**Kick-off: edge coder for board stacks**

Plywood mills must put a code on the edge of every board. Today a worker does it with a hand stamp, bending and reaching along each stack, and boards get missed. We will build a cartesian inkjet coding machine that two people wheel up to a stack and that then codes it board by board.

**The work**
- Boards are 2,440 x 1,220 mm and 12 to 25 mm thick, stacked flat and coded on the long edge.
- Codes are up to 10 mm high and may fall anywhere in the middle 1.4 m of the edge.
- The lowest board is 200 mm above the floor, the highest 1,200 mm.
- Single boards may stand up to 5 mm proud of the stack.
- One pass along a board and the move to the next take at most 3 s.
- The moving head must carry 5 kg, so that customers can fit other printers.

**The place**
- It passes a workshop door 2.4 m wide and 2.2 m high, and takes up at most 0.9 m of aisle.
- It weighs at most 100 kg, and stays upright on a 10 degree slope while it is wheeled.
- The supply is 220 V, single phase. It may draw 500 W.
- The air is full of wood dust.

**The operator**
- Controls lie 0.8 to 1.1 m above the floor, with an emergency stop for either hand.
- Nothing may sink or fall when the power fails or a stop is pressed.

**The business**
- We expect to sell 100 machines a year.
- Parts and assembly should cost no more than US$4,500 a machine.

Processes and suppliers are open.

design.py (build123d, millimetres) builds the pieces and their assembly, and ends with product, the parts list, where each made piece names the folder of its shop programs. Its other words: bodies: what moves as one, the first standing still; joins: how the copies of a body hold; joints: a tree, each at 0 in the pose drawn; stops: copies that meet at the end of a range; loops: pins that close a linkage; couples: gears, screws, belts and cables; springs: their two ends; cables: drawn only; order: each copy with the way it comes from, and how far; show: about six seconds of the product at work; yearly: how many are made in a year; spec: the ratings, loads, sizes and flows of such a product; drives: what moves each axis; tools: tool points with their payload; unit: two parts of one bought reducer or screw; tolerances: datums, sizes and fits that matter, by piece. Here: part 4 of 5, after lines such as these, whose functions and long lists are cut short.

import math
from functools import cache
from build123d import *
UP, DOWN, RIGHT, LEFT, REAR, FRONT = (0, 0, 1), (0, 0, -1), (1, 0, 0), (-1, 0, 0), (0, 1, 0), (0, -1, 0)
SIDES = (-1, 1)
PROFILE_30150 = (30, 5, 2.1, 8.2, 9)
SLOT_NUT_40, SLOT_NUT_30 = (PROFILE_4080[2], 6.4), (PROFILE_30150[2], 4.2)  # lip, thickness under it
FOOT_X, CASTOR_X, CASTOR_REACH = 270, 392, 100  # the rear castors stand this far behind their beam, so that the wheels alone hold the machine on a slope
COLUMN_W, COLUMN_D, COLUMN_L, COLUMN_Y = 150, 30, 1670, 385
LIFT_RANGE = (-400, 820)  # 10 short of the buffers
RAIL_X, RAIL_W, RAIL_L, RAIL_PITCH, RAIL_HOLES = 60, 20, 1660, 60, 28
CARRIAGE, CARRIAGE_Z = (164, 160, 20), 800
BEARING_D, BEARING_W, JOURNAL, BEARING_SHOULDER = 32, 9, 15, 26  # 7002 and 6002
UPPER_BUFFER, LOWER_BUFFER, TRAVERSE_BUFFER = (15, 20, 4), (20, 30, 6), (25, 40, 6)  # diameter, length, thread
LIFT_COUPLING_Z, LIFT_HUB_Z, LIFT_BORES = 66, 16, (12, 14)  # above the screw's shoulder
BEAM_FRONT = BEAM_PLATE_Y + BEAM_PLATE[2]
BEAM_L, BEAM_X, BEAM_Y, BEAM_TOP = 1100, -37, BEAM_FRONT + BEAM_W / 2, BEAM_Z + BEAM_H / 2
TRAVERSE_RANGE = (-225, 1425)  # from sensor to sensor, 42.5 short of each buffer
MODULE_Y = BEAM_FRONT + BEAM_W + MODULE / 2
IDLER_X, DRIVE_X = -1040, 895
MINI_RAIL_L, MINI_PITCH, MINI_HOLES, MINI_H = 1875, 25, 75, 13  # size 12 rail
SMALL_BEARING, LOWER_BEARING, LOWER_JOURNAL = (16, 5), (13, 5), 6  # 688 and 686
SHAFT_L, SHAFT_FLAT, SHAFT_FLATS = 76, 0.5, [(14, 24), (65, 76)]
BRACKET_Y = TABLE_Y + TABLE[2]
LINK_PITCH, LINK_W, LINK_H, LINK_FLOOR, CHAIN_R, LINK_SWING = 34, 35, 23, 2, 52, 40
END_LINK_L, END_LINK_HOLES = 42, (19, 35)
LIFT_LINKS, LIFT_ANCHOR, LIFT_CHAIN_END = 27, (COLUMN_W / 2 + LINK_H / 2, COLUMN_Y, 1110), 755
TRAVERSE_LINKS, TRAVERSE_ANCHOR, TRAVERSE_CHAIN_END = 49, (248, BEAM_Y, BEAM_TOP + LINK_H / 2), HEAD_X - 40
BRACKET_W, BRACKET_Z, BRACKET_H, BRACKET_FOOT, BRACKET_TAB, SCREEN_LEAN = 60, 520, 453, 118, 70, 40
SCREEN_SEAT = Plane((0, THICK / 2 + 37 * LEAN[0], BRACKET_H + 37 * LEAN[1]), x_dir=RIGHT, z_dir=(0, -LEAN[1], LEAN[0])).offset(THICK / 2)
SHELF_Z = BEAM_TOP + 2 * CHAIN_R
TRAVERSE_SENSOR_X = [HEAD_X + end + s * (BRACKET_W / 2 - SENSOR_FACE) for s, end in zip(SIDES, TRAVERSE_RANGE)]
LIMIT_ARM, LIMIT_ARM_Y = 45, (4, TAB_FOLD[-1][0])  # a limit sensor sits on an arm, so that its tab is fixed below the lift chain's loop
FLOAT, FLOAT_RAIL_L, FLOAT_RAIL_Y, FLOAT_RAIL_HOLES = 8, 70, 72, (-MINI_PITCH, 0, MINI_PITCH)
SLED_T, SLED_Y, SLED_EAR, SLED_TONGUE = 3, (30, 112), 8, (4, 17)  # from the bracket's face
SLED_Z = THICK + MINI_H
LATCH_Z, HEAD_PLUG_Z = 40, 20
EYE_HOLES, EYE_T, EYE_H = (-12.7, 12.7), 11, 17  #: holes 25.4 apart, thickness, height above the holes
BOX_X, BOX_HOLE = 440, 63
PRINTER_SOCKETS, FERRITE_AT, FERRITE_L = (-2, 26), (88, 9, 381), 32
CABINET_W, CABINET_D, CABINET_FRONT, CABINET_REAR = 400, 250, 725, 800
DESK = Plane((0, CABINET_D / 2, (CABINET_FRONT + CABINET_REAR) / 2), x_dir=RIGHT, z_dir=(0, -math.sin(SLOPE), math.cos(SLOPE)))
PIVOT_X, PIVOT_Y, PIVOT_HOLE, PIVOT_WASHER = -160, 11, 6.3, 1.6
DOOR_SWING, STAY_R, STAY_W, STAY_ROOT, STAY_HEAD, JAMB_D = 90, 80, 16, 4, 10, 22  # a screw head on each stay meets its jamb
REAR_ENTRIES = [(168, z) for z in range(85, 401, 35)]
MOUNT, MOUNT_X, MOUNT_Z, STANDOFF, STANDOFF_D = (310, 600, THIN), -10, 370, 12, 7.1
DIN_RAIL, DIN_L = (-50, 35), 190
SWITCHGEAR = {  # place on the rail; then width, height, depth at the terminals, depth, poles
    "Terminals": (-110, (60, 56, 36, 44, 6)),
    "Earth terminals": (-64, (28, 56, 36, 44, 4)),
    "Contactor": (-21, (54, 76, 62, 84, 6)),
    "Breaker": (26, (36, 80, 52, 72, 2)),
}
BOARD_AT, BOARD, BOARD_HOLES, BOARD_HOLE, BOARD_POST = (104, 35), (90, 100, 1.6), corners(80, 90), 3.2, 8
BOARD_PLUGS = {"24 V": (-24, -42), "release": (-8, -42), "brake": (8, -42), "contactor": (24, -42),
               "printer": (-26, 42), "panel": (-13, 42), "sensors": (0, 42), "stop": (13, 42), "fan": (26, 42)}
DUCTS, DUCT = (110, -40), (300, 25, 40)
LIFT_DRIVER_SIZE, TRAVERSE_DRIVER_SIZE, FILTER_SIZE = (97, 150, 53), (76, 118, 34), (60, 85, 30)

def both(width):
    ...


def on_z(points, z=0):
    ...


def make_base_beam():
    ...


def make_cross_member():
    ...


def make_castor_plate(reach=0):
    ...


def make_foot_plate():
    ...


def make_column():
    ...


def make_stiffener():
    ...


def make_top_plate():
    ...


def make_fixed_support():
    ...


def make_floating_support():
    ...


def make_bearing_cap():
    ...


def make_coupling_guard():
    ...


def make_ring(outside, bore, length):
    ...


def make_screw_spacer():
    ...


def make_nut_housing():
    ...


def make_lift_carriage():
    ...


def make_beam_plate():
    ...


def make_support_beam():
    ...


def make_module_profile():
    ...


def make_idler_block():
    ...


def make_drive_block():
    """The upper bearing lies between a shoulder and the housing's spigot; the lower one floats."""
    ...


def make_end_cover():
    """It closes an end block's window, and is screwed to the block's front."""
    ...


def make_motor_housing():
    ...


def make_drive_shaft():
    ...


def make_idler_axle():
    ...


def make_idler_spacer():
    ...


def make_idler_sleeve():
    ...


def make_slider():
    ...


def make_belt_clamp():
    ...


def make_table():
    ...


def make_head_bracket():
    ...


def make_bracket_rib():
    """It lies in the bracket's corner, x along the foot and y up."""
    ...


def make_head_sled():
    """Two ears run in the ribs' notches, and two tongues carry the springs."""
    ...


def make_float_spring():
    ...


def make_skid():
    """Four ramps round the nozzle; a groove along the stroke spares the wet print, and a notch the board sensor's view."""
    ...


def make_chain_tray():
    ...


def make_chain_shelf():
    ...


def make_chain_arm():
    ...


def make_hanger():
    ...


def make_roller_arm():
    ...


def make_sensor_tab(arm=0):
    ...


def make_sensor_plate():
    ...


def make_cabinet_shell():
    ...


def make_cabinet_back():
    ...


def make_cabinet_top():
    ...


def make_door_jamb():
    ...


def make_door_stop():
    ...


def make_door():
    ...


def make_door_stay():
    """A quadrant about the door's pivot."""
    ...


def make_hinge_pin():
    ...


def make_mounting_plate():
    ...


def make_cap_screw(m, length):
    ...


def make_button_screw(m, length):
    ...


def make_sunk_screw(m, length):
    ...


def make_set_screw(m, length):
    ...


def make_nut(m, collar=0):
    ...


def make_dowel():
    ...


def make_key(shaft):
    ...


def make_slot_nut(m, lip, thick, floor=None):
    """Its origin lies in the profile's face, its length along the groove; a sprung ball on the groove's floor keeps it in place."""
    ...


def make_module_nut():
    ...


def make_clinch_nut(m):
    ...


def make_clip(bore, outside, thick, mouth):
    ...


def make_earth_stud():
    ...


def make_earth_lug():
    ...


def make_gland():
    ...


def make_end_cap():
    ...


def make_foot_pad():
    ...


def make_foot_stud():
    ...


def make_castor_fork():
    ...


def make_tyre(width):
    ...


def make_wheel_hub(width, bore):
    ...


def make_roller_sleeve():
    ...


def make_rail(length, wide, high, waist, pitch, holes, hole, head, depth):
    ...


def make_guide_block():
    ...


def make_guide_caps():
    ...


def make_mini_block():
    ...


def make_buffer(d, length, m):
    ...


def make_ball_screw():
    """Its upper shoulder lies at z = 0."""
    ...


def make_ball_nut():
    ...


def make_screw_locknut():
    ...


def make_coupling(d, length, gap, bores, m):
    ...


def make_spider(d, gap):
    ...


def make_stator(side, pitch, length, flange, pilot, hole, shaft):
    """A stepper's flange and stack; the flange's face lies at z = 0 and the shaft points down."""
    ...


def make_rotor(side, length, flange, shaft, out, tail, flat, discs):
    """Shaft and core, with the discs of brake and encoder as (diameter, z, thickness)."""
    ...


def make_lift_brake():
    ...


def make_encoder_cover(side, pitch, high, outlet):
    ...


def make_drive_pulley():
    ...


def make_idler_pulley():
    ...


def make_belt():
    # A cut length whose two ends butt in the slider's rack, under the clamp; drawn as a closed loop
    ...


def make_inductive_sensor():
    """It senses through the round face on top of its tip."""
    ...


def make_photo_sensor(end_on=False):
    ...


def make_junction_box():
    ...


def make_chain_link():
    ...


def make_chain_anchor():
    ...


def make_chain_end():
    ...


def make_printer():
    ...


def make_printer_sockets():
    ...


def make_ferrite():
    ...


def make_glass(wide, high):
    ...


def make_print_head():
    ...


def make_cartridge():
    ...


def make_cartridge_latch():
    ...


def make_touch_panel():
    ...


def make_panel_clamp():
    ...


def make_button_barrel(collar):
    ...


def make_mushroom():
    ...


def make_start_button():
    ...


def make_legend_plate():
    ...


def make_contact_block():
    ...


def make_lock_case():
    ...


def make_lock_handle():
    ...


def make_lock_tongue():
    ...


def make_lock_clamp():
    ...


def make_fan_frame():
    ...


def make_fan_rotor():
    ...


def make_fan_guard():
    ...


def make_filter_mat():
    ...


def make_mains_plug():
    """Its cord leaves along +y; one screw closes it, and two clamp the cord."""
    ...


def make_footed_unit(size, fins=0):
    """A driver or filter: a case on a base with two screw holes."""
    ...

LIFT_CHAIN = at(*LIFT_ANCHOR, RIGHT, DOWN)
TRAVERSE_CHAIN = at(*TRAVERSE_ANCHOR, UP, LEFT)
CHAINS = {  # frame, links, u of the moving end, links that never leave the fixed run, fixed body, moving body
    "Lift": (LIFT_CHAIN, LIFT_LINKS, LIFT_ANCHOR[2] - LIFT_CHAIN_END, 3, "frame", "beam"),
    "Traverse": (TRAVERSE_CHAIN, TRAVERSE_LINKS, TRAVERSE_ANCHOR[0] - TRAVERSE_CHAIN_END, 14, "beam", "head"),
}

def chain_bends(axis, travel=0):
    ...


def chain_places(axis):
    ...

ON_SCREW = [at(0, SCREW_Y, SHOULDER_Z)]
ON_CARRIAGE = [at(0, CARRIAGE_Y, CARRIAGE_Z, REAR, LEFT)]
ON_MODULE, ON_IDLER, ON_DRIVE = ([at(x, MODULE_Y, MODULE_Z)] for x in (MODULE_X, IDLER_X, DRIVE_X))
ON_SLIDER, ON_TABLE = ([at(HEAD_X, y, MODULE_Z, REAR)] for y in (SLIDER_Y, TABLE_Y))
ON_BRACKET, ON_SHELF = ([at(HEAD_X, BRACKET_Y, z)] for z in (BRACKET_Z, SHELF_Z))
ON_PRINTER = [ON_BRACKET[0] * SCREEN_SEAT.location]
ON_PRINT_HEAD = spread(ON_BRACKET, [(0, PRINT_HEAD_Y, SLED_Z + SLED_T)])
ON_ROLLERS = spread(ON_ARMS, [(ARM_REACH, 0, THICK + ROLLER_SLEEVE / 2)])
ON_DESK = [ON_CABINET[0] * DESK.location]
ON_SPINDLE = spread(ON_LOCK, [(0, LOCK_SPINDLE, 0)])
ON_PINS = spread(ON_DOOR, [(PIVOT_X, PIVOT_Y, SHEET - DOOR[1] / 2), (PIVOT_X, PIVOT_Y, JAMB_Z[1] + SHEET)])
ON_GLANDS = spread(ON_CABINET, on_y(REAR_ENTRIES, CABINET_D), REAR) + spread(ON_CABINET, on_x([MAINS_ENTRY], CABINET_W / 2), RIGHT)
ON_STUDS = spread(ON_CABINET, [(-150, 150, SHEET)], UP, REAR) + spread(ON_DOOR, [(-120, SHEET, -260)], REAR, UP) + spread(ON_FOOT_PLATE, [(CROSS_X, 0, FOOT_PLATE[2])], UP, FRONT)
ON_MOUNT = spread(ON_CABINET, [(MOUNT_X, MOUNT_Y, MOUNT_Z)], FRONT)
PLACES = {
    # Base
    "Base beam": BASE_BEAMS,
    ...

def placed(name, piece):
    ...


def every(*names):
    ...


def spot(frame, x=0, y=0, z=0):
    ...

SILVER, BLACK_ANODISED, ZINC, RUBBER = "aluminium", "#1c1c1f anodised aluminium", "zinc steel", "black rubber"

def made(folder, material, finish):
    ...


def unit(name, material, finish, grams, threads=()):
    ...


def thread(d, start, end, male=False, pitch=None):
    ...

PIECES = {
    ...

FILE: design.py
    "Board post": unit("brass board pillar M3, 8 high, stud 6", "brass C360", "brass", 1.8, [thread(3, (0, 0, 0), (0, 0, -6), True), thread(3, (0, 0, BOARD_POST), (0, 0, 2))]),
    "Relay board": made("relay_board", "FR4", "green plastic"),
    "Board screw": {"bought": "ISO4762 M3x6"},
}

# Bodies and joints


def earth_stack(k):
    """What goes on an earth stud, from the bottom up."""
    return [f"Earth {name}-{k}" for name in ("washer", "lug", "lock washer", "nut")]


BODIES = {
    "frame": [],
    "beam": every("Guide block", "Guide caps", "Ball nut", "Nut housing", "Flange screw", "Lift carriage", "Carriage screw", "Beam plate", "Beam plate screw",
                  "Nut housing screw", "Support beam", "Beam washer", "Beam screw", "Beam slot nut", "Module profile", "Module screw", "Module nut", "Traverse rail",
                  "Traverse rail screw", "Traverse buffer", "End cover", "Cover screw", "Idler block", "Drive block", "End block screw", "Plug screw", "Idler bearing inner",
                  "Idler spacer", "Idler sleeve", "Idler axle", "Tension screw", "Drive bearing outer", "Lower bearing outer", "Belt", "Motor housing", "Housing screw", "Traverse motor",
                  "Traverse encoder", "Traverse motor screw", "Sensor plate", "Sensor plate screw", "Traverse sensor", "Traverse sensor screw", "Junction box",
                  "Box screw", "Hanger", "Hanger screw", "Roller arm", "Arm washer", "Arm screw", "Arm nut", "Roller sleeve", "Roller screw", "Roller nut",
                  "Stack sensor", "Stack sensor screw", "Lift chain end", "Lift end screw", "Chain arm", "Chain arm screw", "Chain arm slot nut",
                  "Traverse chain anchor", "Traverse anchor screw", "Top slot nut", "Chain tray", "Tray screw"),
    "head": every("Traverse block", "Slider", "Slider screw", "Belt clamp", "Table", "Table screw", "Table top screw", "Head bracket", "Bracket rib", "Bracket screw",
                  "Chain shelf", "Shelf screw", "Shelf nut", "Printer", "Printer glass", "Printer sockets", "Printer screw", "Ferrite", "Float rail", "Float rail screw",
                  "Float spring", "Traverse chain end", "Traverse end screw", "Traverse end nut"),
    "nozzle": every("Float block", "Head sled", "Sled screw", "Print head", "Cartridge", "Cartridge latch", "Print head screw", "Skid", "Skid screw", "Board sensor",
                  "Board sensor screw"),
    "lift screw": every("Ball screw", "Fixed bearing inner", "Floating bearing inner", "Circlip", "Screw spacer", "Screw locknut", "Lift coupling", "Lift spider",
                  "Screw key", "Motor key", "Lift set screw", "Lift rotor"),
    "drive shaft": every("Drive pulley", "Pulley set screw", "Drive bearing inner", "Lower bearing inner", "Drive shaft", "Traverse coupling", "Traverse spider",
                  "Traverse set screw", "Traverse rotor"),
    "idler": every("Idler pulley", "Idler bearing outer"),
    "left roller": ["Roller hub-1", "Roller tyre-1"],
    "right roller": ["Roller hub-2", "Roller tyre-2"],
    "door": every("Door", "Door stay", "Stay screw", "Stay nut", "Lock case", "Lock clamp", "Lock screw") + ["Earth stud-2", *earth_stack(2)],
    "lock": every("Lock handle", "Lock tongue", "Tongue screw"),
}


def hinge(name, on, place, axis, **more):
    return {"name": name, "type": "hinge", "on": on, "moves": name, "at": spot(place), "axis": axis, **more}


JOINTS = [
    {"name": "lift", "type": "slide", "on": "frame", "moves": "beam", "at": spot(ON_CARRIAGE[0]), "axis": UP, "range": LIFT_RANGE},
    {"name": "traverse", "type": "slide", "on": "beam", "moves": "head", "at": spot(ON_SLIDER[0]), "axis": RIGHT, "range": TRAVERSE_RANGE},
    {"name": "float", "type": "slide", "on": "head", "moves": "nozzle", "at": spot(ON_PRINT_HEAD[0]), "axis": FRONT, "range": (0, FLOAT)},
    hinge("lift screw", "frame", ON_SCREW[0], UP),
    hinge("drive shaft", "beam", ON_DRIVE[0], UP),
    hinge("idler", "beam", ON_IDLER[0], UP),
    hinge("left roller", "beam", ON_ROLLERS[0], RIGHT),
    hinge("right roller", "beam", ON_ROLLERS[1], RIGHT),
    hinge("door", "frame", ON_PINS[0], DOWN, range=(0, DOOR_SWING), after={"lock": 90}),
    hinge("lock", "door", ON_SPINDLE[0], FRONT, range=(0, 90), holds_by=["Lock handle-1", "Lock case-1"]),  # the handle is caught inside the bought lock, and swings out before it turns
]
LOOPS = []


def link_body(axis, k):
    *_, resting, fixed, _ = CHAINS[axis]
    return fixed if k < resting else f"{axis.lower()} chain {k + 1}"


for axis, (frame, links, _, resting, fixed, moving) in CHAINS.items():
    pins, bends, pin_axis = chain_places(axis), chain_bends(axis), tuple(-Plane(frame).y_dir)
    for k in range(links):
        BODIES.setdefault(link_body(axis, k), []).append(f"{axis} chain link-{k + 1}")
    for k in range(resting, links):
        back = 0 if k == resting else -1  # the first link that moves lies on its support
        JOINTS.append(hinge(link_body(axis, k), link_body(axis, k - 1), pins[k], pin_axis, range=(back - bends[k], LINK_SWING - bends[k]), limp=True))
    LOOPS.append({"between": [link_body(axis, links - 1), moving], "at": spot(pins[-1]), "axis": pin_axis})

# Screws of the lift, the beam and the head that have no lock nut go in with medium threadlocker, which is no join here
JOINS = [
    *[[copy, "Cabinet shell-1", "weld"] for copy in every("Cabinet back", "Cabinet top", "Door jamb", "Door stop")],  # TIG corner seams, ground flush; jambs and stop are stitched inside
    ["Cabinet top-1", "Cabinet back-1", "weld"],
    ["Earth stud-1", "Cabinet back-1", "weld"], ["Earth stud-2", "Door-1", "weld"], ["Earth stud-3", "Foot plate-1", "weld"],  # capacitor discharge
    *[[copy, "Door-1", "weld"] for copy in every("Door stay")],
    *[[copy, "Cabinet back-1", "press"] for copy in every("Standoff")],
    *[[copy, "Mounting plate-1", "press"] for copy in every("Clinch nut", "Post nut")],
    *[[copy, "Idler pulley-1", "press"] for copy in every("Idler bearing outer")],
    *[[copy, "Drive shaft-1", "press"] for copy in every("Drive bearing inner", "Lower bearing inner")],
    ["Top dowel-1", "Column-1", "press"],
    *[[copy, "Fixed support-1" if k < 2 else "Floating support-1", "press"] for k, copy in enumerate(every("Support dowel"))],
    *[[copy, "Head bracket-1", "weld"] for copy in every("Bracket rib")],  # stitched
    ["Touch glass-1", "Touch panel-1", "glue"],  # bonded into the bezel by the panel's maker
    *[[copy, "Touch panel-1", "clamp"] for copy in every("Panel clamp")],
    *[[copy, "DIN rail-1", "clamp"] for copy in every(*SWITCHGEAR)],
]

# Order of assembly

DESK_UP, SCREEN_UP = tuple(DESK.z_dir), tuple(SCREEN_SEAT.z_dir)
OUT_OF_DOOR, OUT_OF_DESK = (0, -400, 0), (0, 0, 1900)


def copies(names):
    """Copies from a list of pieces, single copies and groups, parted by commas."""
    return [copy for name in names.split(", ") for copy in (every(name) if name in PLACES else [name])]


def some(name, first, last):
    return ", ".join(every(name)[first - 1:last])


def put(way, travel, *turns):
    """Steps that follow each other from one side."""
    return [{"put": copies(names), "from": way, "travel": travel} for names in turns]


def led(names, *path, **more):
    return [{"put": copies(names), "path": path, **more}]


def group(name, *steps):
    return [{"group": name, "steps": sum(steps, [])}]


def rail_screws(covered):
    """The rail screws behind the carriage go in first, finger tight; the others once the supports and the carriage have set the rails parallel."""
    heights = [place.position.Z for place in PLACES["Rail screw"]]
    return ", ".join(copy for copy, z in zip(every("Rail screw"), heights) if (abs(z - CARRIAGE_Z) < CARRIAGE[1] / 2 + 10) == covered)


def under_desk(depth):
    return tuple(DESK.z_dir * -depth)


ORDER = sum([
    put(UP, 100, "Cross member"),
    put(REAR, 450, "Cross slot nut"),
    put(FRONT, 80, "Base beam-1", some("Base screw", 1, 4)),
    put(REAR, 80, "Base beam-2", some("Base screw", 5, 8)),
    put(LEFT, 930, "Castor slot nut"),
    put(DOWN, 120, "Castor plate, Rear castor plate", "Castor plate screw", "Castor fork, Castor hub, Castor tyre", "Castor screw"),
    put(DOWN, 180, "Foot pad, Foot stud"),
    put(UP, 120, "Foot nut"),
    put(LEFT, 40, "End cap-1, End cap-2", some("End cap screw", 1, 4)),
    put(RIGHT, 40, "End cap-3, End cap-4", some("End cap screw", 5, 8)),
    group("foot plate", put(UP, 30, "Foot plate", "Earth stud-3", *earth_stack(3))),
    group("column",
          put(UP, 50, "Column", "Top dowel"),
          put(UP, 1700, "Rail slot nut, Column slot nut, Anchor slot nut"),
          put(FRONT, 80, "Stiffener", "Stiffener screw"),
          put(DOWN, 60, "@foot plate", "Column screw"),
          put(REAR, 80, "Lift rail", rail_screws(True)),
          put(UP, 1150, "Guide block, Guide caps")),
    put(UP, 100, "@column"),
    put(UP, 1700, "Foot plate screw"),
    group("fixed support", put(FRONT, 30, "Fixed support", some("Support dowel", 1, 2))),
    group("floating support", put(FRONT, 30, "Floating support", some("Support dowel", 3, 4))),
    group("screw",
          put(UP, 50, "Ball screw, Ball nut"),
          put(UP, 1150, "Nut housing"),
          put(DOWN, 500, "Flange screw"),
          put(UP, 100, "@fixed support", "Fixed bearing outer-1, Fixed bearing inner-1", "Fixed bearing outer-2, Fixed bearing inner-2",
              "Bearing cap", "Cap screw", "Screw spacer", "Screw locknut"),
          put(FRONT, 50, "Screw key"),
          put(UP, 100, "Lift coupling, Lift spider"),
          led("Buffer", (0, 0, -20), (0, 100, 0)),
          put(DOWN, 60, "Floating bearing outer, Floating bearing inner", "Circlip", "@floating support"),
          led("Lower buffer", (0, 0, 20), (0, 100, 0))),
    put(REAR, 150, "@screw", "Support screw"),
    group("lift motor", put(FRONT, 80, "Lift motor, Lift rotor, Lift brake, Lift encoder", "Motor key")),
    put(UP, 200, "Top plate", "Top plate screw", "@lift motor", "Lift motor screw"),
    put(REAR, 150, "Lift set screw", "Coupling guard", "Guard screw", "Lift carriage", "Carriage screw", rail_screws(False), "Beam plate", "Beam plate screw, Nut housing screw"),
    *[group(f"lift sensor {k}",
            put((-s, 0, 0), 50, tab, sensor, some("Lift sensor screw", 2 * k - 1, 2 * k)),
            put((s, 0, 0), 30, some("Lift sensor nut", 2 * k - 1, 2 * k))) + put((s, 0, 0), 300, f"@lift sensor {k}", f"Tab screw-{k}")
      for k, (s, tab, sensor) in enumerate(zip((-1, 1, 1), every("Sensor tab", "Limit tab"), every("Lift sensor", "Limit sensor")), 1)],
    put(RIGHT, 300, "Lift chain anchor", "Lift anchor screw"),
    group("idler pulley",
          put(UP, 30, "Idler pulley", "Idler bearing outer-2, Idler bearing inner-2"),
          put(DOWN, 30, "Idler sleeve", "Idler bearing outer-1, Idler bearing inner-1")),
    group("idler end",
          put(RIGHT, 60, "Idler block", "@idler pulley", "Idler spacer"),
          put(UP, 60, "Idler axle"),
          put(LEFT, 50, "Tension screw")),
    group("shaft", put(UP, 60, "Drive shaft", "Drive bearing outer, Drive bearing inner")),
    group("drive end",
          put(UP, 60, "Drive block", "Lower bearing outer, Lower bearing inner"),  # an anvil bears its inner ring from below while the shaft goes in
          put(LEFT, 60, "Drive pulley"),
          put(UP, 100, "@shaft", "Motor housing", "Housing screw", "Traverse coupling, Traverse spider",
              "Traverse motor, Traverse rotor, Traverse encoder", "Traverse motor screw"),
          put(FRONT, 60, "Pulley set screw, Traverse set screw")),
    group("slider", put(REAR, 30, "Slider"), put(FRONT, 30, "Traverse block-1", "Traverse block-2"), put(REAR, 30, "Slider screw")),
    group("chain arm", put(LEFT, 50, "Chain arm", "Lift chain end", "Lift end screw")),
    group("beam",
          put(LEFT, 1950, "Module profile", "Module nut", "Traverse rail"),
          put(REAR, 50, "Traverse rail screw"),
          put(LEFT, 450, "@slider"),
          put(LEFT, 80, "@idler end", some("End block screw", 1, 4)),
          put(RIGHT, 80, "@drive end", some("End block screw", 5, 8)),
          [{"put": ["Belt-1"], "in_place": "threaded"}],  # drawn through the channel on a fish tape, and round each pulley at its block's window
          put(REAR, 60, "Belt clamp", "Table", "Table screw"),
          put(UP, 200, "Table top screw"),
          *[led(f"Traverse buffer-{k}", (-20 * s, 0, 0), (0, 100, 0)) for k, s in enumerate(SIDES, 1)],
          put(FRONT, 80, "End cover", "Cover screw", "Chain tray", "Tray screw"),
          put(FRONT, 80, "Plug screw", "Support beam"),
          put(LEFT, 1650, "Beam slot nut, Chain arm slot nut, Top slot nut"),
          put(FRONT, 80, "Module screw")),
    put(REAR, 150, "@beam"),
    put(FRONT, 520, "Beam washer", "Beam screw", "@chain arm", "Chain arm screw"),
    group("rear wall", put(REAR, 30, "Cabinet back", "Standoff"), put(UP, 850, "Earth stud-1")),
    group("cabinet",
          put(REAR, 300, "Cabinet shell", "Door jamb, Door stop", "@rear wall"),
          put(UP, 850, "Cabinet top")),
    put(FRONT, 400, "@cabinet"),
    led("Cabinet screw", (0, 0, 60), OUT_OF_DOOR),
    *[led(name, (0, 0, 60), OUT_OF_DOOR) for name in (*earth_stack(1), "Filter mat-2", "Fan guard-2", "Outlet screw")],
    put(DOWN, 100, "Outlet nut"),
    led(some("Gland", 1, len(REAR_ENTRIES)), (0, 30, 0), (900, 0, 0)),
    led(some("Gland nut", 1, len(REAR_ENTRIES)), (0, -30, 0), (-60, 0, 0), OUT_OF_DOOR),
    put(RIGHT, 800, every("Gland")[-1], "Filter mat-1", "Fan guard-1", "Fan screw"),
    *[led(name, (-70, 0, 0), OUT_OF_DOOR) for name in (every("Gland nut")[-1], "Fan frame, Fan rotor", "Fan nut")],
    put(DESK_UP, 1200, "Legend plate", "Stop barrel, Stop mushroom, Start barrel, Start button"),
    *[led(names, under_desk(30), (0, -40, -30), (s * 50, 0, -60), OUT_OF_DOOR)
      for part in ("nut", "contacts") for s, names in ((1, f"Stop {part}-1"), (-1, f"Stop {part}-2, Start {part}"))],
    group("switchgear",
          put(REAR, 30, "Mounting plate", "Clinch nut, Post nut"),
          put(FRONT, 100, "Lift driver, Lift driver terminals, Traverse driver, Traverse driver terminals", "Mains filter, Filter terminals",
              "DIN rail, Duct", "Unit screw", "Drive supply, Drive supply terminals, Drive supply cover, Logic supply, Logic supply terminals, Logic supply cover"),
          put(REAR, 30, "Drive supply screw, Logic supply screw"),
          put(LEFT, 220, "Breaker", "Contactor", "Earth terminals", "Terminals"),
          put(FRONT, 100, "Board post", "Relay board", "Board screw")),
    put(FRONT, 400, "@switchgear", "Mounting screw"),
    group("door",
          put(REAR, 120, "Door", "Door stay", "Earth stud-2", *earth_stack(2)),
          put(FRONT, 50, "Lock case, Lock handle"),
          put(REAR, 120, "Lock clamp", "Lock screw")),
    led("@door", OUT_OF_DOOR, turn={"at": spot(ON_PINS[0]), "axis": DOWN, "angle": DOOR_SWING}),
    *[led(f"Hinge {name}-{k}", *lift, (0, 40, 0), (0, 0, -30 * s), (100, 70, 0), OUT_OF_DESK)
      for k, s in enumerate(SIDES, 1) for name, *lift in (["washer"], ["pin", (0, 0, 11)], ["clip"])],
    *[led(f"Stay {name}-{k}", (0, 0, off * s), (0, 30, 0), (115, 0, 0), OUT_OF_DESK) for k, s in enumerate(SIDES, 1) for name, off in (("screw", 14), ("nut", -14))],
    *[led(name, (0, 40, 0), (-100, 40, 0), OUT_OF_DESK) for name in ("Lock tongue", "Tongue screw")],
    put(DESK_UP, 1200, "Touch panel, Touch glass"),
    *[led(names, tuple(DESK.y_dir * 5 * s), under_desk(50), (0, -40 - 40 * s, -60), OUT_OF_DOOR, aside={copy: (-500, -450, 0) for copy in BODIES["door"] + BODIES["lock"]})
      for s, names in ((-1, "Panel clamp-1, Panel clamp-3"), (1, "Panel clamp-2, Panel clamp-4"))],
    group("sled", put(FRONT, 40, "Head sled", "Float spring")),
    group("printer",
          put(REAR, 160, "Head bracket", "Bracket rib", "Float rail"),
          led("Float rail screw", (0, 0, 30), (0, 160, 0)),
          put(REAR, 160, "Float block"),
          *[led(name, (0, 0, 70), (0, 160, 0)) for name in ("@sled", "Sled screw")],
          put(REAR, 160, "Print head, Cartridge, Cartridge latch", "Skid", "Skid screw"),
          put(DOWN, 40, "Print head screw"),
          put(LEFT, 50, "Board sensor", "Board sensor screw"),
          put(FRONT, 130, "Chain shelf", "Shelf screw"),
          put(REAR, 160, "Shelf nut"),
          put(UP, 150, "Traverse chain end", "Traverse end screw"),
          put(DOWN, 420, "Traverse end nut"),
          put(SCREEN_UP, 200, "Printer, Printer glass, Printer sockets"),
          put(tuple(-SCREEN_SEAT.z_dir), 200, "Printer screw")),
    put(REAR, 300, "@printer", "Bracket screw"),
    put(UP, 1250, "Sensor plate, Junction box, Traverse chain anchor", "Sensor plate screw, Box screw, Traverse anchor screw", "Traverse sensor", "Traverse sensor screw"),
    put(DOWN, 800, "Hanger", "Hanger screw"),
    *[group(f"roller arm {k}",
            put(LEFT, 60, f"Roller arm-{k}", f"Roller sleeve-{k}, Roller hub-{k}, Roller tyre-{k}"),
            put((-s, 0, 0), 60, f"Roller screw-{k}"),
            put((s, 0, 0), 40, f"Roller nut-{k}", *extras)) + led(f"@roller arm {k}", (20 * s, 0, 0), (0, 400, 0))
      for k, s, extras in ((1, -1, ()), (2, 1, ("Stack sensor", "Stack sensor screw")))],
    *[led(names, (off, 0, 0), (0, 0, -600))
      for names, off in ((", ".join(every("Arm washer")[::2]), -40), ("Arm screw", -40), (", ".join(every("Arm washer")[1::2]), 40), ("Arm nut", 40))],
    [{"put": [copy], "in_place": "opened"} for copy in every("Lift chain link", "Traverse chain link")],  # each link's cheeks spring over the studs of the last
    put(REAR, 300, "Ferrite"),
    put(LEFT, 900, "Mains plug"),
], [])

# Cables

CORE, TWIN, HANGING = 2.4, 3.2, 300  # a single wire, a two-core lead, the bend of a cable that hangs free
BROWN, BLUE, EARTH, RED, BLACK, GREY = (f"{colour} plastic" for colour in ("#7a4a21", "#2a62c9", "#8fb82a", "#c0281e", "#1b1b1e", "#d5d5d2"))
UPPER, LOWER = DUCTS
BOARD_WIRE = BOARD_POST + BOARD[2] + 4


def laid(body, radius, *points):
    """Points and headings of a cable that is led round corners."""
    points = [Vector(p) for p in points]
    legs = [b - a for a, b in zip(points, points[1:])]
    room = [leg.length * (0.95 if k in (0, len(legs) - 1) else 0.48) for k, leg in enumerate(legs)]
    way = [(points[0], legs[0])]
    for k, (corner, before, after) in enumerate(zip(points[1:], legs, legs[1:])):
        reach = min(radius * math.tan(math.radians(before.get_angle(after)) / 2), *room[k:k + 2])
        if reach > 0.5:
            way += [(corner - before.normalized() * reach, before), (corner + after.normalized() * reach, after)]
    return [[body, tuple(point), tuple(heading.normalized())] for point, heading in way + [(points[-1], legs[-1])]]


def cable(d, *runs, finish=RUBBER):
    return {"d": d, "finish": finish, "through": sum(runs, [])}


def on_mount(*points):
    return [spot(ON_MOUNT[0], *p) for p in points]


def on_desk(*points):
    return [spot(ON_DESK[0], *p) for p in points]


def on_head(*points):
    return [spot(ON_BRACKET[0], *p) for p in points]


def in_chain(axis, lane):
    links = list(enumerate(chain_places(axis)))[CHAINS[axis][3] - 1:-1]
    return [[link_body(axis, k), spot(place, LINK_PITCH / 2, lane), tuple(Plane(place).x_dir)] for k, place in links]

def from_cabinet(k, inside, outside):
    """From a terminal down the cabinet's right side, out through a gland and on; the lowest gland is the earth wire's."""
    x, _, z = spot(ON_GLANDS[k + 1])
    _, y, top = inside[-1]
    drop = [(x, y, top)] if abs(top - z) > 1 else []
    return laid("frame", 25, *inside, *drop, (x, y, z), (x, CABINET_D - 8, z)) + laid("frame", HANGING, (x, CABINET_D + 23, z), (x, 350 - 8 * k, z), *outside)


def to_lift_motor(k, dx, dy):
    sag = [(76, 300, 900), (74, 305, 1200), (45, 330, 1450), (20, 350, 1700), (5, 358, 1860)]
    return [(168, 350 - 8 * k, 650), *[(x + dx, y + dy, z) for x, y, z in sag], (2.5 * dx, 374, 1925), (2.5 * dx, 374, 1956)]


def to_junction_box(k, inside, lane):
    x, y, _ = spot(LIFT_CHAIN, 0, lane)
    rise = [(168, 350 - 8 * k, 640), (84 + lane / 2, 308 + lane / 2, 900), (x - 6, 318 - lane / 2, 1195), (x, y, 1195), (x, y, LIFT_ANCHOR[2] + END_LINK_L)]
    x, entry = x + 2 * CHAIN_R, BOX_X + 3 * lane
    arch = [(x, y, LIFT_CHAIN_END + END_LINK_L), (x, y, 870), (300, y + 10, 870), (entry, y + 20, 828), (entry, BEAM_FRONT, 828)]
    return from_cabinet(k, inside, rise) + in_chain("Lift", lane) + laid("beam", HANGING, *arch)


def pole(name, k, top=False):
    """A clamp of the switchgear, counted from the left, as a terminal: its place on the mounting plate and the duct that serves it."""
    x, (wide, high, *_, poles) = SWITCHGEAR[name]
    return x + wide * ((k - 0.5) / poles - 0.5), DIN_RAIL[1] + (high / 2 if top else -high / 2), UPPER if top else LOWER


def board_plug(name, dx=0):
    x, y = BOARD_PLUGS[name]
    return BOARD_AT[0] + x + dx, BOARD_AT[1] + y + math.copysign(4, y), UPPER if y > 0 else LOWER


def row(name, x):
    return x, *ROWS[name]


# Rows of terminals on the units: their height and the duct that serves them
ROWS = {"filter": (152.5, UPPER), "lift driver": (140, UPPER), "traverse driver": (146, UPPER), "48 V": (-67.5, LOWER), "24 V": (-70.5, LOWER)}
TOP, RISER = True, 50  # wires cross between the ducts beside the breaker
# Terminals: 1 and 2 the 48 V minus and plus, 3 and 4 the stop circuit's minus and plus, 5 neutral, 6 live
# Contactor: 1 lift driver, 2 traverse driver, 3 brake, 4 coil, 5 self-hold, 6 mirror contact
WIRES = [  # colour, from, to
    (BROWN, pole("Terminals", 6, TOP), pole("Breaker", 1, TOP)), (BLUE, pole("Terminals", 5, TOP), pole("Breaker", 2, TOP)),
    (BROWN, pole("Breaker", 1), row("filter", 70)), (BLUE, pole("Breaker", 2), row("filter", 80)),
    (BROWN, row("filter", 100), row("24 V", 20)), (BLUE, row("filter", 110), row("24 V", 30)),
    (BROWN, row("filter", 100), row("48 V", -48)), (BLUE, row("filter", 110), row("48 V", -39)),
    (EARTH, pole("Earth terminals", 3), row("48 V", -70)), (EARTH, pole("Earth terminals", 4), row("24 V", 40)), (EARTH, pole("Earth terminals", 4, TOP), row("filter", 90)),
    (RED, row("48 V", -115), pole("Terminals", 2)), (BLACK, row("48 V", -125), pole("Terminals", 1)),
    (RED, pole("Terminals", 2), pole("Contactor", 1)), (RED, pole("Terminals", 2, TOP), pole("Contactor", 2)),
    (RED, pole("Contactor", 1, TOP), row("lift driver", -100)), (BLACK, pole("Terminals", 1, TOP), row("lift driver", -110)),
    (RED, pole("Contactor", 2, TOP), row("traverse driver", 0)), (BLACK, pole("Terminals", 1, TOP), row("traverse driver", -10)),
    (RED, pole("Contactor", 5), pole("Contactor", 4, TOP)), (BLACK, pole("Contactor", 4), pole("Terminals", 3)),
]


def into_duct(terminal, lane=0):
    """From a terminal through the nearest slot of its duct."""
    x, y, duct = terminal
    slot, side = round(x, -1), math.copysign(1, y - duct)
    return [(x, y), *[(slot, duct + side * (DUCT[1] / 2 + 3))] * (slot != x), (slot, duct + lane)]


def in_ducts(height, lane, start, end):
    across = [(RISER, duct + lane) for *_, duct in (start, end)] if start[2] != end[2] else []
    return laid("frame", 10, *on_mount(*on_z(dict.fromkeys(into_duct(start, lane) + across + into_duct(end, lane)[::-1]), height)))


def from_duct(terminal, height, x, y):
    """From a terminal along its duct to x, then up or down the plate to y."""
    return on_mount(*on_z([*into_duct(terminal), (x, terminal[2]), (x, y)], height))


def to_lug(k):
    return [spot(ON_STUDS[k], x, 0, 4) for x in (45, 18)]


def to_head(lane, *points):
    """From the junction box through the traverse chain and on."""
    feed = [spot(TRAVERSE_CHAIN, u, lane) for u in (TRAVERSE_ANCHOR[0] - BOX_X + 55, -END_LINK_L)]
    return laid("beam", 0, *feed) + in_chain("Traverse", lane) + laid("head", 20, spot(chain_places("Traverse")[-1], END_LINK_L, lane), *points)


CHAIN_Y, CHAIN_Z = BEAM_Y - BRACKET_Y, SHELF_Z + LINK_H / 2 - BRACKET_Z  # where the chain ends on the head
FERRITE_WAY = [spot(PLACES["Ferrite"][0], z=z) for z in both(2.5 * FERRITE_L)]
LEAD_Z = SLED_Z + SLED_T + HEAD_PLUG_Z

# Supply rails
#   220 V, 6 A: plug, cord, terminals, breaker, filter, both supplies.
#   Earth: cord, filter, both supplies, cabinet, door and frame have a clamp each on the earth terminals, and each stud has one lug.
#   48 V, 7.3 A: through one pole of the contactor to each driver.
#   24 V, 6.5 A, by the relay board's fuses: printer 2 A (2.5 A fuse), touch panel with PLC 0.8 A (1.25 A), sensors 0.1 A (0.5 A), stop circuit with brake and fan 0.9 A (1.6 A).
# Consumers
#   Lift motor, 6 A: lift driver, 8 A, by 4 x 1 mm2 through gland 2. Its encoder: the same driver, by gland 3.
#   Lift brake: relay K1 of the board, which the lift driver's brake output pulls in while the contactor is closed, by gland 8.
#   Traverse motor, 2.8 A, and its encoder: traverse driver, 5 A, by glands 4 and 5, the lift chain and the junction box.
#   Traverse sensors, stack sensor and board sensor: PLC inputs, by the 12-core cable through gland 6, the lift chain and the junction box.
#   Printer: 24 V and three PLC outputs (start, direction, and the traverse's step pulses as its encoder), by the same cable and the traverse chain. Print head: the printer's socket.
#   Lift sensor, upper and lower limit sensor: PLC inputs, by glands 7, 9 and 10. Fan: the relay board.
# Stop circuit
#   The first contacts of both stop buttons lie in series with the contactor's coil; the start button pulls it in and its own contact holds it.
#   Their second contacts feed a PLC input and both drivers' quick-stop inputs: the steps end and the motors brake at once, even with a welded contactor.
#   Within 0.1 s the contactor then cuts the 48 V at the drivers and drops the lift's brake. The PLC watches its mirror contact.
#   The start button only restores power; the axes stand until they are homed from the touch panel.
CABLES = [
    # Mains cord, laid over the desk; its three cores part at the terminals, and so do those of every other cable
    cable(8, laid("frame", HANGING, spot(PLACES["Mains plug"][0], 0, 24), spot(PLACES["Mains plug"][0], 0, 40), (-238, 150, 944), *on_desk((-192, 62, 6), (-140, 90, 4.5), (0, 101, 4.5), (150, 88, 4.5), (190, 45, 6), (232, 0, 6)),
                  (228, 90, 820), (235, 70, 520), (275, 120, 400), (223, 120, 400)), laid("frame", 35, *on_mount((200, -130, 116), (160, -130, 116), (160, -55, 56), (-85, -55, 56), (-85, 7, 31)))),
    *[cable(CORE, in_ducts(12 + 2.6 * (k // 3 % 5), 2.5 * (k % 3 - 1), *ends), finish=colour) for k, (colour, *ends) in enumerate(WIRES)],
    # Earth to the cabinet's floor, the door and the frame
    cable(CORE, laid("frame", 10, *from_duct(pole("Earth terminals", 2), 28, -165, -320), *to_lug(0)), finish=EARTH),
    cable(CORE, laid("frame", 15, *from_duct(pole("Earth terminals", 1, TOP), 30, -170, -320), (-150, 120, 210)),
          laid("door", 15, spot(ON_STUDS[1], 0, -10, 50), spot(ON_STUDS[1], 45, -10, 50), *to_lug(1)), finish=EARTH),
    cable(4.5, laid("frame", 18, *from_duct(pole("Earth terminals", 2, TOP), 33, REAR_ENTRIES[0][0] - MOUNT_X, REAR_ENTRIES[0][1] - MOUNT_Z), spot(ON_GLANDS[0], z=-8)),
          laid("frame", 18, spot(ON_GLANDS[0], z=23), spot(ON_GLANDS[0], z=60), *to_lug(2)), finish=EARTH),
    # Relay board: the contactor's third pole, 24 V in, brake signal, stop circuit, the three feeds on the panel's terminal strip, fan
    cable(CORE, in_ducts(BOARD_WIRE, -2.5, pole("Contactor", 3), board_plug("contactor", -1.5)), finish=RED),
    cable(CORE, in_ducts(BOARD_WIRE, -5, pole("Contactor", 3, TOP), board_plug("contactor", 1.5)), finish=RED),
    cable(TWIN, in_ducts(BOARD_WIRE, 0, row("24 V", 60), board_plug("24 V"))),
    cable(TWIN, in_ducts(BOARD_WIRE, 5, row("lift driver", -70), board_plug("release"))),
    cable(TWIN, in_ducts(BOARD_WIRE, -5, pole("Terminals", 3.5, TOP), board_plug("stop"))),
    *[cable(TWIN, laid("frame", 10, *from_duct(board_plug(name), BOARD_WIRE, x, 320), *on_desk((x - 110, 55, -85), (x - 110, 55, -34))))
      for name, x in (("printer", 120), ("panel", 130), ("sensors", 140))],
    cable(TWIN, laid("frame", 10, *from_duct(board_plug("fan"), BOARD_WIRE, 196, UPPER)[:-1], *on_mount((196, UPPER, 90), (196, 135, 90)))),
    # Stop circuit: the coil's loop, the second contacts' loop, and the mirror contact
    cable(CORE, laid("frame", 10, *from_duct(pole("Terminals", 4, TOP), 28, -165, 300), *on_desk((-158, 50, -75), (-158, 50, -47))), finish=RED),
    cable(CORE, laid("frame", 10, *on_desk((-142, 60, -47), (-142, 60, -62), (-100, 100, -62), (100, 100, -62), (142, 60, -62), (142, 60, -47))), finish=RED),
    cable(CORE, laid("frame", 10, *on_desk((156, 40, -47), (156, 40, -62), (156, -40, -62), (156, -40, -46))), finish=RED),
    *[cable(CORE, laid("frame", 10, *on_desk((144, y, -46), (144, y, -65), (x - 10, y, -65)), *on_mount((x, 300, 56), (x, top, 56))), finish=RED)
      for (x, top, _), y in ((pole("Contactor", 5, TOP), -42), (pole("Contactor", 4, TOP), -58))],
    *[cable(CORE, laid("frame", 10, *on_desk((s * 140, 50, -47), (s * 140, 50, -62), (s * 77, 55, -62), (s * 77, 55, -34))), finish=RED) for s in SIDES],
    cable(CORE, laid("frame", 10, *on_desk((-142, 38, -47), (-142, 38, -62), (142, 38, -62), (142, 38, -47))), finish=RED),
    *[cable(CORE, laid("frame", 10, *from_duct(pole("Contactor", 6, top), 34, x, 320), *on_desk((x - 160, 55, -95), (x - 160, 55, -34))), finish=RED) for top, x in ((TOP, 158), (not TOP, 163))],
    # Step, direction and quick stop from the PLC to the drivers, and their alarms back
    cable(5, laid("frame", 18, *on_desk((-66, -55, -34), (-66, -55, -80)), *on_mount((-56, 255, 105), (-56, 255, 61)))),
    cable(5, laid("frame", 18, *on_desk((23, -55, -34), (23, -55, -80)), *on_mount((33, 230, 105), (33, 230, 42)))),
    # Lift motor, encoder and brake
    cable(7, from_cabinet(0, on_mount((-56, 165, 61), (-56, 165, 104)), to_lift_motor(0, -3.5, 0))),
    cable(6, from_cabinet(1, on_mount((-56, 215, 61), (-56, 215, 96)), to_lift_motor(1, 3.5, 0))),
    cable(4.5, from_cabinet(6, on_mount(*on_z(into_duct(board_plug("brake")), BOARD_WIRE)), to_lift_motor(6, 0, -4.5))),
    # Traverse motor, encoder and the 12-core cable, through the lift chain
    cable(7, to_junction_box(2, on_mount((33, 178, 42), (33, 178, 88)), -8), finish=GREY),
    cable(6, to_junction_box(3, on_mount((33, 200, 42), (33, 200, 80)), 0), finish=GREY),
    cable(8, to_junction_box(4, on_desk((68, 55, -34), (68, 55, -78)), 8), finish=GREY),
    # The lift's three sensors; the upper one's lead climbs in the column's edge slot
    cable(4.5, from_cabinet(5, on_desk((55, 55, -34), (55, 55, -105)), [(150, 310, 400), (150, 300, 190), (-110, 290, 190), (-185, 400, 250), (-94, 417, 330), spot(PLACES["Lift sensor"][0], -13, 0, 8)])),
    cable(4.5, from_cabinet(7, on_desk((47, 55, -34), (47, 55, -122)), [(168, 294, 640), (76, 300, 900), (80, 306, 1200), (84, COLUMN_Y, 1250), (70, COLUMN_Y, 1290), (70, COLUMN_Y, 1560), (92, COLUMN_Y, 1590),
                                                                      *[spot(PLACES["Limit sensor"][1], x, 0, 8) for x in (-45, -13)]])),
    cable(4.5, from_cabinet(8, on_desk((39, 55, -34), (39, 55, -139)), [(190, 290, 500), (190, 330, 200), *[spot(PLACES["Limit sensor"][0], x, 0, 8) for x in (-110, -13)]])),
    # From the junction box: traverse motor and encoder, both traverse sensors, stack sensor
    *[cable(6, laid("beam", 40, (BOX_X + 55, y, 826), (545, y, 826), (545, y, 750), (610, under, 754), (760, under, 754), (810, under - 28, 752), (DRIVE_X + dx, under - 28, 752),
                    (DRIVE_X + dx, 474, 830), (DRIVE_X + dx, 484.5, 890), (DRIVE_X + dx, 484.5, 925)))
      for y, under, dx in ((488, 516, 4), (468, 509, -4))],
    *[cable(3, laid("beam", 11, *[(x - s * u, y, z) for u, y, z in ((13, MODULE_Y, 812), (42, MODULE_Y, 812), (85, 503, 802))],
                    *[(BOX_X + s * u, y, z) for u, y, z in ((150, 503, 802), (115, 501, 836), (80, 489, 836), (55, 489, 836))]))
      for s, x in zip(SIDES, TRAVERSE_SENSOR_X)],
    cable(4, laid("beam", 60, spot(PLACES["Stack sensor"][0], -16, 2, EYE_T / 2), (879.5, 385, 547), (876, 385, 620), (866, 440, 625), (858, 460, 740),
                  (790, 523, 745), (600, 523, 754), (535, 478, 748), (535, 478, 835), (BOX_X + 55, 478, 835))),
    # Through the traverse chain: the printer's supply, its signals, whose spare length is wound round the bracket, and the board sensor's lead
    cable(5, to_head(9, *on_head((44, CHAIN_Y - 9, CHAIN_Z), (44, -20, 392), (50, 4, 341)), *FERRITE_WAY, spot(ON_PRINTER[0], 75, -48, 18), spot(ON_PRINTER[0], 75, -26, 18))),
    cable(4, to_head(-9, *on_head((22, CHAIN_Y + 9, CHAIN_Z), (22, -24, 412), (-44, -24, 418), (-44, 16, 424), (40, 16, 430), (40, -44, 428)),
                     spot(ON_PRINTER[0], -2, -92, 18), spot(ON_PRINTER[0], -2, -77, 18))),
    cable(4, to_head(0, *on_head((36, CHAIN_Y, CHAIN_Z), (36, 24, 405), (-6, 24, 395), (-6, 20, 180))),
          laid("nozzle", 20, *[spot(PLACES["Board sensor"][0], x, 4, EYE_T / 2) for x in (50, 16)])),
    # The printer's lead to its head
    cable(5, laid("head", 60, spot(ON_PRINTER[0], -38, -80, 18), spot(ON_PRINTER[0], -38, -98, 18), *on_head((46, -50, 418), (46, 16, 412), (38, 14, 200), (38, -14, 110))),
          laid("nozzle", 60, *on_head((37, -29, 75), (36, -48, LEAD_Z), (0, -48, LEAD_Z), (0, -12, LEAD_Z)))),
]



def work_cycle(*targets, rate=12):
    steps, start = [], (0, 0)
    for *end, seconds in targets:
        frames = round(seconds * rate)
        for frame in range(1, frames + 1):
            move = {}
            for axis, a, b in zip(CHAINS, start, end):
                move[axis.lower()] = travel = a + (b - a) * frame / frames
                bends = list(zip(chain_bends(axis, travel), chain_bends(axis)))
                move.update({link_body(axis, k): round(bends[k][0] - bends[k][1], 4) for k in range(CHAINS[axis][3], CHAINS[axis][1])})
            steps.append({"move": move, "seconds": 1 / rate, "steady": True})
        start = end
    return steps


if __name__ == "__main__":
    assembly = Compound(children=[
        *placed("Base beam", make_base_beam()),  # Base beam
        *placed("Cross member", make_cross_member()),  # Cross member
        *placed("Base screw", make_cap_screw(8, 45)),  # Base screw
        *placed("End cap", make_end_cap()),  # End cap
        *placed("End cap screw", make_button_screw(8, 16)),  # End cap screw
        *placed("Foot pad", make_foot_pad()),  # Foot pad
        *placed("Foot stud", make_foot_stud()),  # Foot stud
        *placed("Foot nut", make_nut(12)),  # Foot nut
        *placed("Castor plate", make_castor_plate()),  # Castor plate
        *placed("Rear castor plate", make_castor_plate(CASTOR_REACH)),  # Rear castor plate
        *placed("Castor plate screw", make_cap_screw(8, 16)),  # Castor plate screw
        *placed("Castor fork", make_castor_fork()),  # Castor fork
        *placed("Castor hub", make_wheel_hub(22, 6.1)),  # Castor hub
        *placed("Castor tyre", make_tyre(22)),  # Castor tyre
        *placed("Castor screw", make_cap_screw(6, 8)),  # Castor screw
        *placed("Castor slot nut", make_slot_nut(8, *SLOT_NUT_40)),  # Castor slot nut
        *placed("Foot plate", make_foot_plate()),  # Foot plate
        *placed("Foot plate screw", make_cap_screw(8, 20)),  # Foot plate screw
        *placed("Cross slot nut", make_slot_nut(8, *SLOT_NUT_40)),  # Cross slot nut
        *placed("Column", make_column()),  # Column
        *placed("Stiffener", make_stiffener()),  # Stiffener
        *placed("Column screw", make_cap_screw(8, 30)),  # Column screw
        *placed("Stiffener screw", make_cap_screw(6, 25)),  # Stiffener screw
        *placed("Column slot nut", make_slot_nut(6, *SLOT_NUT_30, PROFILE_30150[4])),  # Column slot nut
        *placed("Lift rail", make_rail(RAIL_L, RAIL_W, 17.5, 14.6, RAIL_PITCH, RAIL_HOLES, 6, 9.5, 8.5)),  # Lift rail
        *placed("Rail screw", make_cap_screw(5, 16)),  # Rail screw
        *placed("Rail slot nut", make_slot_nut(5, *SLOT_NUT_30, PROFILE_30150[4])),  # Rail slot nut
        *placed("Top plate", make_top_plate()),  # Top plate
        *placed("Top plate screw", make_cap_screw(8, 25)),  # Top plate screw
        *placed("Top dowel", make_dowel()),  # Top dowel
        *placed("Sensor tab", make_sensor_tab()),  # Sensor tab
        *placed("Limit tab", make_sensor_tab(LIMIT_ARM)),  # Limit tab
        *placed("Tab screw", make_button_screw(5, 8)),  # Tab screw
        *placed("Lift sensor", make_inductive_sensor()),  # Lift sensor
        *placed("Limit sensor", make_inductive_sensor()),  # Limit sensor
        *placed("Lift sensor screw", make_cap_screw(3, 20)),  # Lift sensor screw
        *placed("Lift sensor nut", make_nut(3, 1.6)),  # Lift sensor nut
        *placed("Ball screw", make_ball_screw()),  # Ball screw
        *placed("Fixed support", make_fixed_support()),  # Fixed support
        *placed("Floating support", make_floating_support()),  # Floating support
        *placed("Support screw", make_cap_screw(6, 50)),  # Support screw
        *placed("Support dowel", make_dowel()),  # Support dowel
        *placed("Fixed bearing outer", make_ring(BEARING_D, 20.5, BEARING_W)),  # Fixed bearing outer
        *placed("Fixed bearing inner", make_ring(20.4, JOURNAL, BEARING_W)),  # Fixed bearing inner
        *placed("Floating bearing outer", make_ring(BEARING_D, 20.5, BEARING_W)),  # Floating bearing outer
        *placed("Floating bearing inner", make_ring(20.4, JOURNAL, BEARING_W)),  # Floating bearing inner
        *placed("Circlip", make_clip(14.3, 19.5, 1, 2)),  # Circlip
        *placed("Bearing cap", make_bearing_cap()),  # Bearing cap
        *placed("Cap screw", make_cap_screw(4, 12)),  # Cap screw
        *placed("Screw spacer", make_screw_spacer()),  # Screw spacer
        *placed("Screw locknut", make_screw_locknut()),  # Screw locknut
        *placed("Buffer", make_buffer(*UPPER_BUFFER)),  # Buffer
        *placed("Lower buffer", make_buffer(*LOWER_BUFFER)),  # Lower buffer
        *placed("Lift coupling", make_coupling(40, 50, 12, LIFT_BORES, 6)),  # Lift coupling
        *placed("Lift spider", make_spider(40, 12)),  # Lift spider
        *placed("Screw key", make_key(LIFT_BORES[0])),  # Screw key
        *placed("Motor key", make_key(LIFT_BORES[1])),  # Motor key
        *placed("Lift set screw", make_set_screw(6, 12)),  # Lift set screw
        *placed("Lift motor", make_stator(86, 69.6, 102, 9, 73, 6.5, 14)),  # Lift motor
        *placed("Lift rotor", make_rotor(86, 102, 9, 14, 37, 131, 1, [(56, 103, 4), (36, 126, 2)])),  # Lift rotor
        *placed("Lift brake", make_lift_brake()),  # Lift brake
        *placed("Lift encoder", make_encoder_cover(86, 69.6, 20, (32, 14, 16))),  # Lift encoder
        *placed("Lift motor screw", make_cap_screw(6, 20)),  # Lift motor screw
        *placed("Coupling guard", make_coupling_guard()),  # Coupling guard
        *placed("Guard screw", make_button_screw(4, 8)),  # Guard screw
        *placed("Guide block", make_guide_block()),  # Guide block
        *placed("Guide caps", make_guide_caps()),  # Guide caps
        *placed("Ball nut", make_ball_nut()),  # Ball nut
        *placed("Nut housing", make_nut_housing()),  # Nut housing
        *placed("Flange screw", make_cap_screw(6, 20)),  # Flange screw
        *placed("Lift carriage", make_lift_carriage()),  # Lift carriage
        *placed("Carriage screw", make_cap_screw(5, 20)),  # Carriage screw
        *placed("Beam plate", make_beam_plate()),  # Beam plate
        *placed("Beam plate screw", make_sunk_screw(8, 25)),  # Beam plate screw
        *placed("Nut housing screw", make_sunk_screw(6, 20)),  # Nut housing screw
        *placed("Support beam", make_support_beam()),  # Support beam
        *placed("Beam washer", make_ring(16, 8.4, 1.6)),  # Beam washer
        *placed("Beam screw", make_cap_screw(8, 20)),  # Beam screw
        *placed("Beam slot nut", make_slot_nut(8, *SLOT_NUT_40)),  # Beam slot nut
        *placed("Module profile", make_module_profile()),  # Module profile
        *placed("Module screw", make_cap_screw(4, 30)),  # Module screw
        *placed("Module nut", make_module_nut()),  # Module nut
        *placed("Traverse rail", make_rail(MINI_RAIL_L, 12, 8, 10, MINI_PITCH, MINI_HOLES, 3.5, 6, 4.5)),  # Traverse rail
        *placed("Traverse rail screw", make_cap_screw(3, 8)),  # Traverse rail screw
        *placed("Idler block", make_idler_block()),  # Idler block
        *placed("Drive block", make_drive_block()),  # Drive block
        *placed("End block screw", make_cap_screw(4, 55)),  # End block screw
        *placed("Plug screw", make_button_screw(4, 5)),  # Plug screw
        *placed("End cover", make_end_cover()),  # End cover
        *placed("Cover screw", make_button_screw(3, 6)),  # Cover screw
        *placed("Traverse buffer", make_buffer(*TRAVERSE_BUFFER)),  # Traverse buffer
        *placed("Idler pulley", make_idler_pulley()),  # Idler pulley
        *placed("Idler bearing outer", make_ring(16, 10.7, 5)),  # Idler bearing outer
        *placed("Idler bearing inner", make_ring(10.6, 8, 5)),  # Idler bearing inner
        *placed("Idler spacer", make_idler_spacer()),  # Idler spacer
        *placed("Idler sleeve", make_idler_sleeve()),  # Idler sleeve
        *placed("Idler axle", make_idler_axle()),  # Idler axle
        *placed("Tension screw", make_cap_screw(4, 30)),  # Tension screw
        *placed("Drive pulley", make_drive_pulley()),  # Drive pulley
        *placed("Pulley set screw", make_set_screw(4, 8)),  # Pulley set screw
        *placed("Drive bearing outer", make_ring(16, 10.7, 5)),  # Drive bearing outer
        *placed("Drive bearing inner", make_ring(10.6, 8, 5)),  # Drive bearing inner
        *placed("Lower bearing outer", make_ring(13, 8.3, 5)),  # Lower bearing outer
        *placed("Lower bearing inner", make_ring(8.2, LOWER_JOURNAL, 5)),  # Lower bearing inner
        *placed("Drive shaft", make_drive_shaft()),  # Drive shaft
        *placed("Belt", make_belt()),  # Belt
        *placed("Motor housing", make_motor_housing()),  # Motor housing
        *placed("Housing screw", make_cap_screw(4, 50)),  # Housing screw
        *placed("Traverse coupling", make_coupling(25, 30, 8, (8, 8), 4)),  # Traverse coupling
        *placed("Traverse spider", make_spider(25, 8)),  # Traverse spider
        *placed("Traverse set screw", make_set_screw(4, 8)),  # Traverse set screw
        *placed("Traverse motor", make_stator(56.4, 47.14, 66, 5, 38.1, 5.1, 8)),  # Traverse motor
        *placed("Traverse rotor", make_rotor(56.4, 66, 5, 8, 21, 75, SHAFT_FLAT, [(24, 71, 2)])),  # Traverse rotor
        *placed("Traverse encoder", make_encoder_cover(56.4, 47.14, 16, (22, 10, 4))),  # Traverse encoder
        *placed("Traverse motor screw", make_cap_screw(4, 12)),  # Traverse motor screw
        *placed("Sensor plate", make_sensor_plate()),  # Sensor plate
        *placed("Sensor plate screw", make_cap_screw(4, 8)),  # Sensor plate screw
        *placed("Traverse sensor", make_inductive_sensor()),  # Traverse sensor
        *placed("Traverse sensor screw", make_cap_screw(3, 16)),  # Traverse sensor screw
        *placed("Junction box", make_junction_box()),  # Junction box
        *placed("Box screw", make_button_screw(4, 12)),  # Box screw
        *placed("Hanger", make_hanger()),  # Hanger
        *placed("Hanger screw", make_cap_screw(4, 8)),  # Hanger screw
        *placed("Roller arm", make_roller_arm()),  # Roller arm
        *placed("Arm washer", make_ring(10, 5.3, 1)),  # Arm washer
        *placed("Arm screw", make_cap_screw(5, 20)),  # Arm screw
        *placed("Arm nut", make_nut(5, 1.5)),  # Arm nut
        *placed("Roller sleeve", make_roller_sleeve()),  # Roller sleeve
        *placed("Roller hub", make_wheel_hub(18, 10.1)),  # Roller hub
        *placed("Roller tyre", make_tyre(18)),  # Roller tyre
        *placed("Roller screw", make_button_screw(6, 40)),  # Roller screw
        *placed("Roller nut", make_nut(6, 1.8)),  # Roller nut
        *placed("Stack sensor", make_photo_sensor(end_on=True)),  # Stack sensor
        *placed("Stack sensor screw", make_cap_screw(3, 16)),  # Stack sensor screw
        *placed("Traverse block", make_mini_block()),  # Traverse block
        *placed("Slider", make_slider()),  # Slider
        *placed("Slider screw", make_sunk_screw(3, 6)),  # Slider screw
        *placed("Belt clamp", make_belt_clamp()),  # Belt clamp
        *placed("Table", make_table()),  # Table
        *placed("Table screw", make_cap_screw(3, 25)),  # Table screw
        *placed("Table top screw", make_button_screw(3, 4)),  # Table top screw
        *placed("Head bracket", make_head_bracket()),  # Head bracket
        *placed("Bracket rib", make_bracket_rib()),  # Bracket rib
        *placed("Bracket screw", make_cap_screw(5, 16)),  # Bracket screw
        *placed("Chain shelf", make_chain_shelf()),  # Chain shelf
        *placed("Shelf screw", make_button_screw(4, 12)),  # Shelf screw
        *placed("Shelf nut", make_nut(4, 1.8)),  # Shelf nut
        *placed("Printer", make_printer()),  # Printer
        *placed("Printer glass", make_glass(98, 58)),  # Printer glass
        *placed("Printer sockets", make_printer_sockets()),  # Printer sockets
        *placed("Printer screw", make_cap_screw(4, 10)),  # Printer screw
        *placed("Ferrite", make_ferrite()),  # Ferrite
        *placed("Float rail", make_rail(FLOAT_RAIL_L, 12, 8, 10, MINI_PITCH, len(FLOAT_RAIL_HOLES), 3.5, 6, 4.5)),  # Float rail
        *placed("Float rail screw", make_cap_screw(3, 8)),  # Float rail screw
        *placed("Float block", make_mini_block()),  # Float block
        *placed("Head sled", make_head_sled()),  # Head sled
        *placed("Sled screw", make_sunk_screw(3, 6)),  # Sled screw
        *placed("Float spring", make_float_spring()),  # Float spring
        *placed("Print head", make_print_head()),  # Print head
        *placed("Cartridge", make_cartridge()),  # Cartridge
        *placed("Cartridge latch", make_cartridge_latch()),  # Cartridge latch
        *placed("Print head screw", make_button_screw(4, 10)),  # Print head screw
        *placed("Skid", make_skid()),  # Skid
        *placed("Skid screw", make_button_screw(3, 8)),  # Skid screw
        *placed("Board sensor", make_photo_sensor()),  # Board sensor
        *placed("Board sensor screw", make_button_screw(3, 16)),  # Board sensor screw
        *placed("Lift chain anchor", make_chain_anchor()),  # Lift chain anchor
        *placed("Lift anchor screw", make_button_screw(4, 8)),  # Lift anchor screw
        *placed("Anchor slot nut", make_slot_nut(4, *SLOT_NUT_30, PROFILE_30150[4])),  # Anchor slot nut
        *placed("Lift chain link", make_chain_link()),  # Lift chain link
        *placed("Lift chain end", make_chain_end()),  # Lift chain end
        *placed("Lift end screw", make_button_screw(4, 6)),  # Lift end screw
        *placed("Chain arm", make_chain_arm()),  # Chain arm
        *placed("Chain arm screw", make_cap_screw(6, 12)),  # Chain arm screw
        *placed("Chain arm slot nut", make_slot_nut(6, *SLOT_NUT_40)),  # Chain arm slot nut
        *placed("Traverse chain anchor", make_chain_anchor()),  # Traverse chain anchor
        *placed("Traverse anchor screw", make_button_screw(4, 12)),  # Traverse anchor screw
        *placed("Top slot nut", make_slot_nut(4, *SLOT_NUT_40)),  # Top slot nut
        *placed("Chain tray", make_chain_tray()),  # Chain tray
        *placed("Tray screw", make_button_screw(4, 6)),  # Tray screw
        *placed("Traverse chain link", make_chain_link()),  # Traverse chain link
        *placed("Traverse chain end", make_chain_end()),  # Traverse chain end
        *placed("Traverse end screw", make_button_screw(4, 10)),  # Traverse end screw
        *placed("Traverse end nut", make_nut(4, 1.8)),  # Traverse end nut
        *placed("Cabinet shell", make_cabinet_shell()),  # Cabinet shell
        *placed("Cabinet back", make_cabinet_back()),  # Cabinet back
        *placed("Cabinet top", make_cabinet_top()),  # Cabinet top
        *placed("Door jamb", make_door_jamb()),  # Door jamb
        *placed("Door stop", make_door_stop()),  # Door stop
        *placed("Cabinet screw", make_cap_screw(8, 12)),  # Cabinet screw
        *placed("Door", make_door()),  # Door
        *placed("Door stay", make_door_stay()),  # Door stay
        *placed("Stay screw", make_cap_screw(6, 12)),  # Stay screw
        *placed("Stay nut", make_nut(6, 1.8)),  # Stay nut
        *placed("Hinge pin", make_hinge_pin()),  # Hinge pin
        *placed("Hinge washer", make_ring(12, 6.4, PIVOT_WASHER)),  # Hinge washer
        *placed("Hinge clip", make_clip(5, 11, 0.7, 4.1)),  # Hinge clip
        *placed("Lock case", make_lock_case()),  # Lock case
        *placed("Lock clamp", make_lock_clamp()),  # Lock clamp
        *placed("Lock screw", make_button_screw(4, 8)),  # Lock screw
        *placed("Lock handle", make_lock_handle()),  # Lock handle
        *placed("Lock tongue", make_lock_tongue()),  # Lock tongue
        *placed("Tongue screw", make_button_screw(5, 8)),  # Tongue screw
        *placed("Touch panel", make_touch_panel()),  # Touch panel
        *placed("Touch glass", make_glass(160, 96)),  # Touch glass
        *placed("Panel clamp", make_panel_clamp()),  # Panel clamp
        *placed("Stop barrel", make_button_barrel(11)),  # Stop barrel
        *placed("Stop mushroom", make_mushroom()),  # Stop mushroom
        *placed("Stop nut", make_nut(22)),  # Stop nut
        *placed("Stop contacts", make_contact_block()),  # Stop contacts
        *placed("Legend plate", make_legend_plate()),  # Legend plate
        *placed("Start barrel", make_button_barrel(12)),  # Start barrel
        *placed("Start button", make_start_button()),  # Start button
        *placed("Start nut", make_nut(22)),  # Start nut
        *placed("Start contacts", make_contact_block()),  # Start contacts
        *placed("Fan frame", make_fan_frame()),  # Fan frame
        *placed("Fan rotor", make_fan_rotor()),  # Fan rotor
        *placed("Fan guard", make_fan_guard()),  # Fan guard
        *placed("Filter mat", make_filter_mat()),  # Filter mat
        *placed("Fan screw", make_button_screw(4, 40)),  # Fan screw
        *placed("Outlet screw", make_button_screw(4, 16)),  # Outlet screw
        *placed("Fan nut", make_nut(4, 1.8)),  # Fan nut
        *placed("Outlet nut", make_nut(4, 1.8)),  # Outlet nut
        *placed("Gland", make_gland()),  # Gland
        *placed("Gland nut", make_nut(16)),  # Gland nut
        *placed("Mains plug", make_mains_plug()),  # Mains plug
        *placed("Earth stud", make_earth_stud()),  # Earth stud
        *placed("Earth washer", make_ring(10, 5.3, 1)),  # Earth washer
        *placed("Earth lug", make_earth_lug()),  # Earth lug
        *placed("Earth lock washer", make_ring(10, 5.3, 0.6)),  # Earth lock washer
        *placed("Earth nut", make_nut(5, 1.5)),  # Earth nut
        *placed("Standoff", make_ring(STANDOFF_D, 5, STANDOFF)),  # Standoff
        *placed("Mounting plate", make_mounting_plate()),  # Mounting plate
        *placed("Clinch nut", make_clinch_nut(4)),  # Clinch nut
        *placed("Post nut", make_clinch_nut(3)),  # Post nut
        *placed("Mounting screw", make_button_screw(5, 10)),  # Mounting screw
        *placed("Lift driver", make_footed_unit(LIFT_DRIVER_SIZE, 8)),  # Lift driver
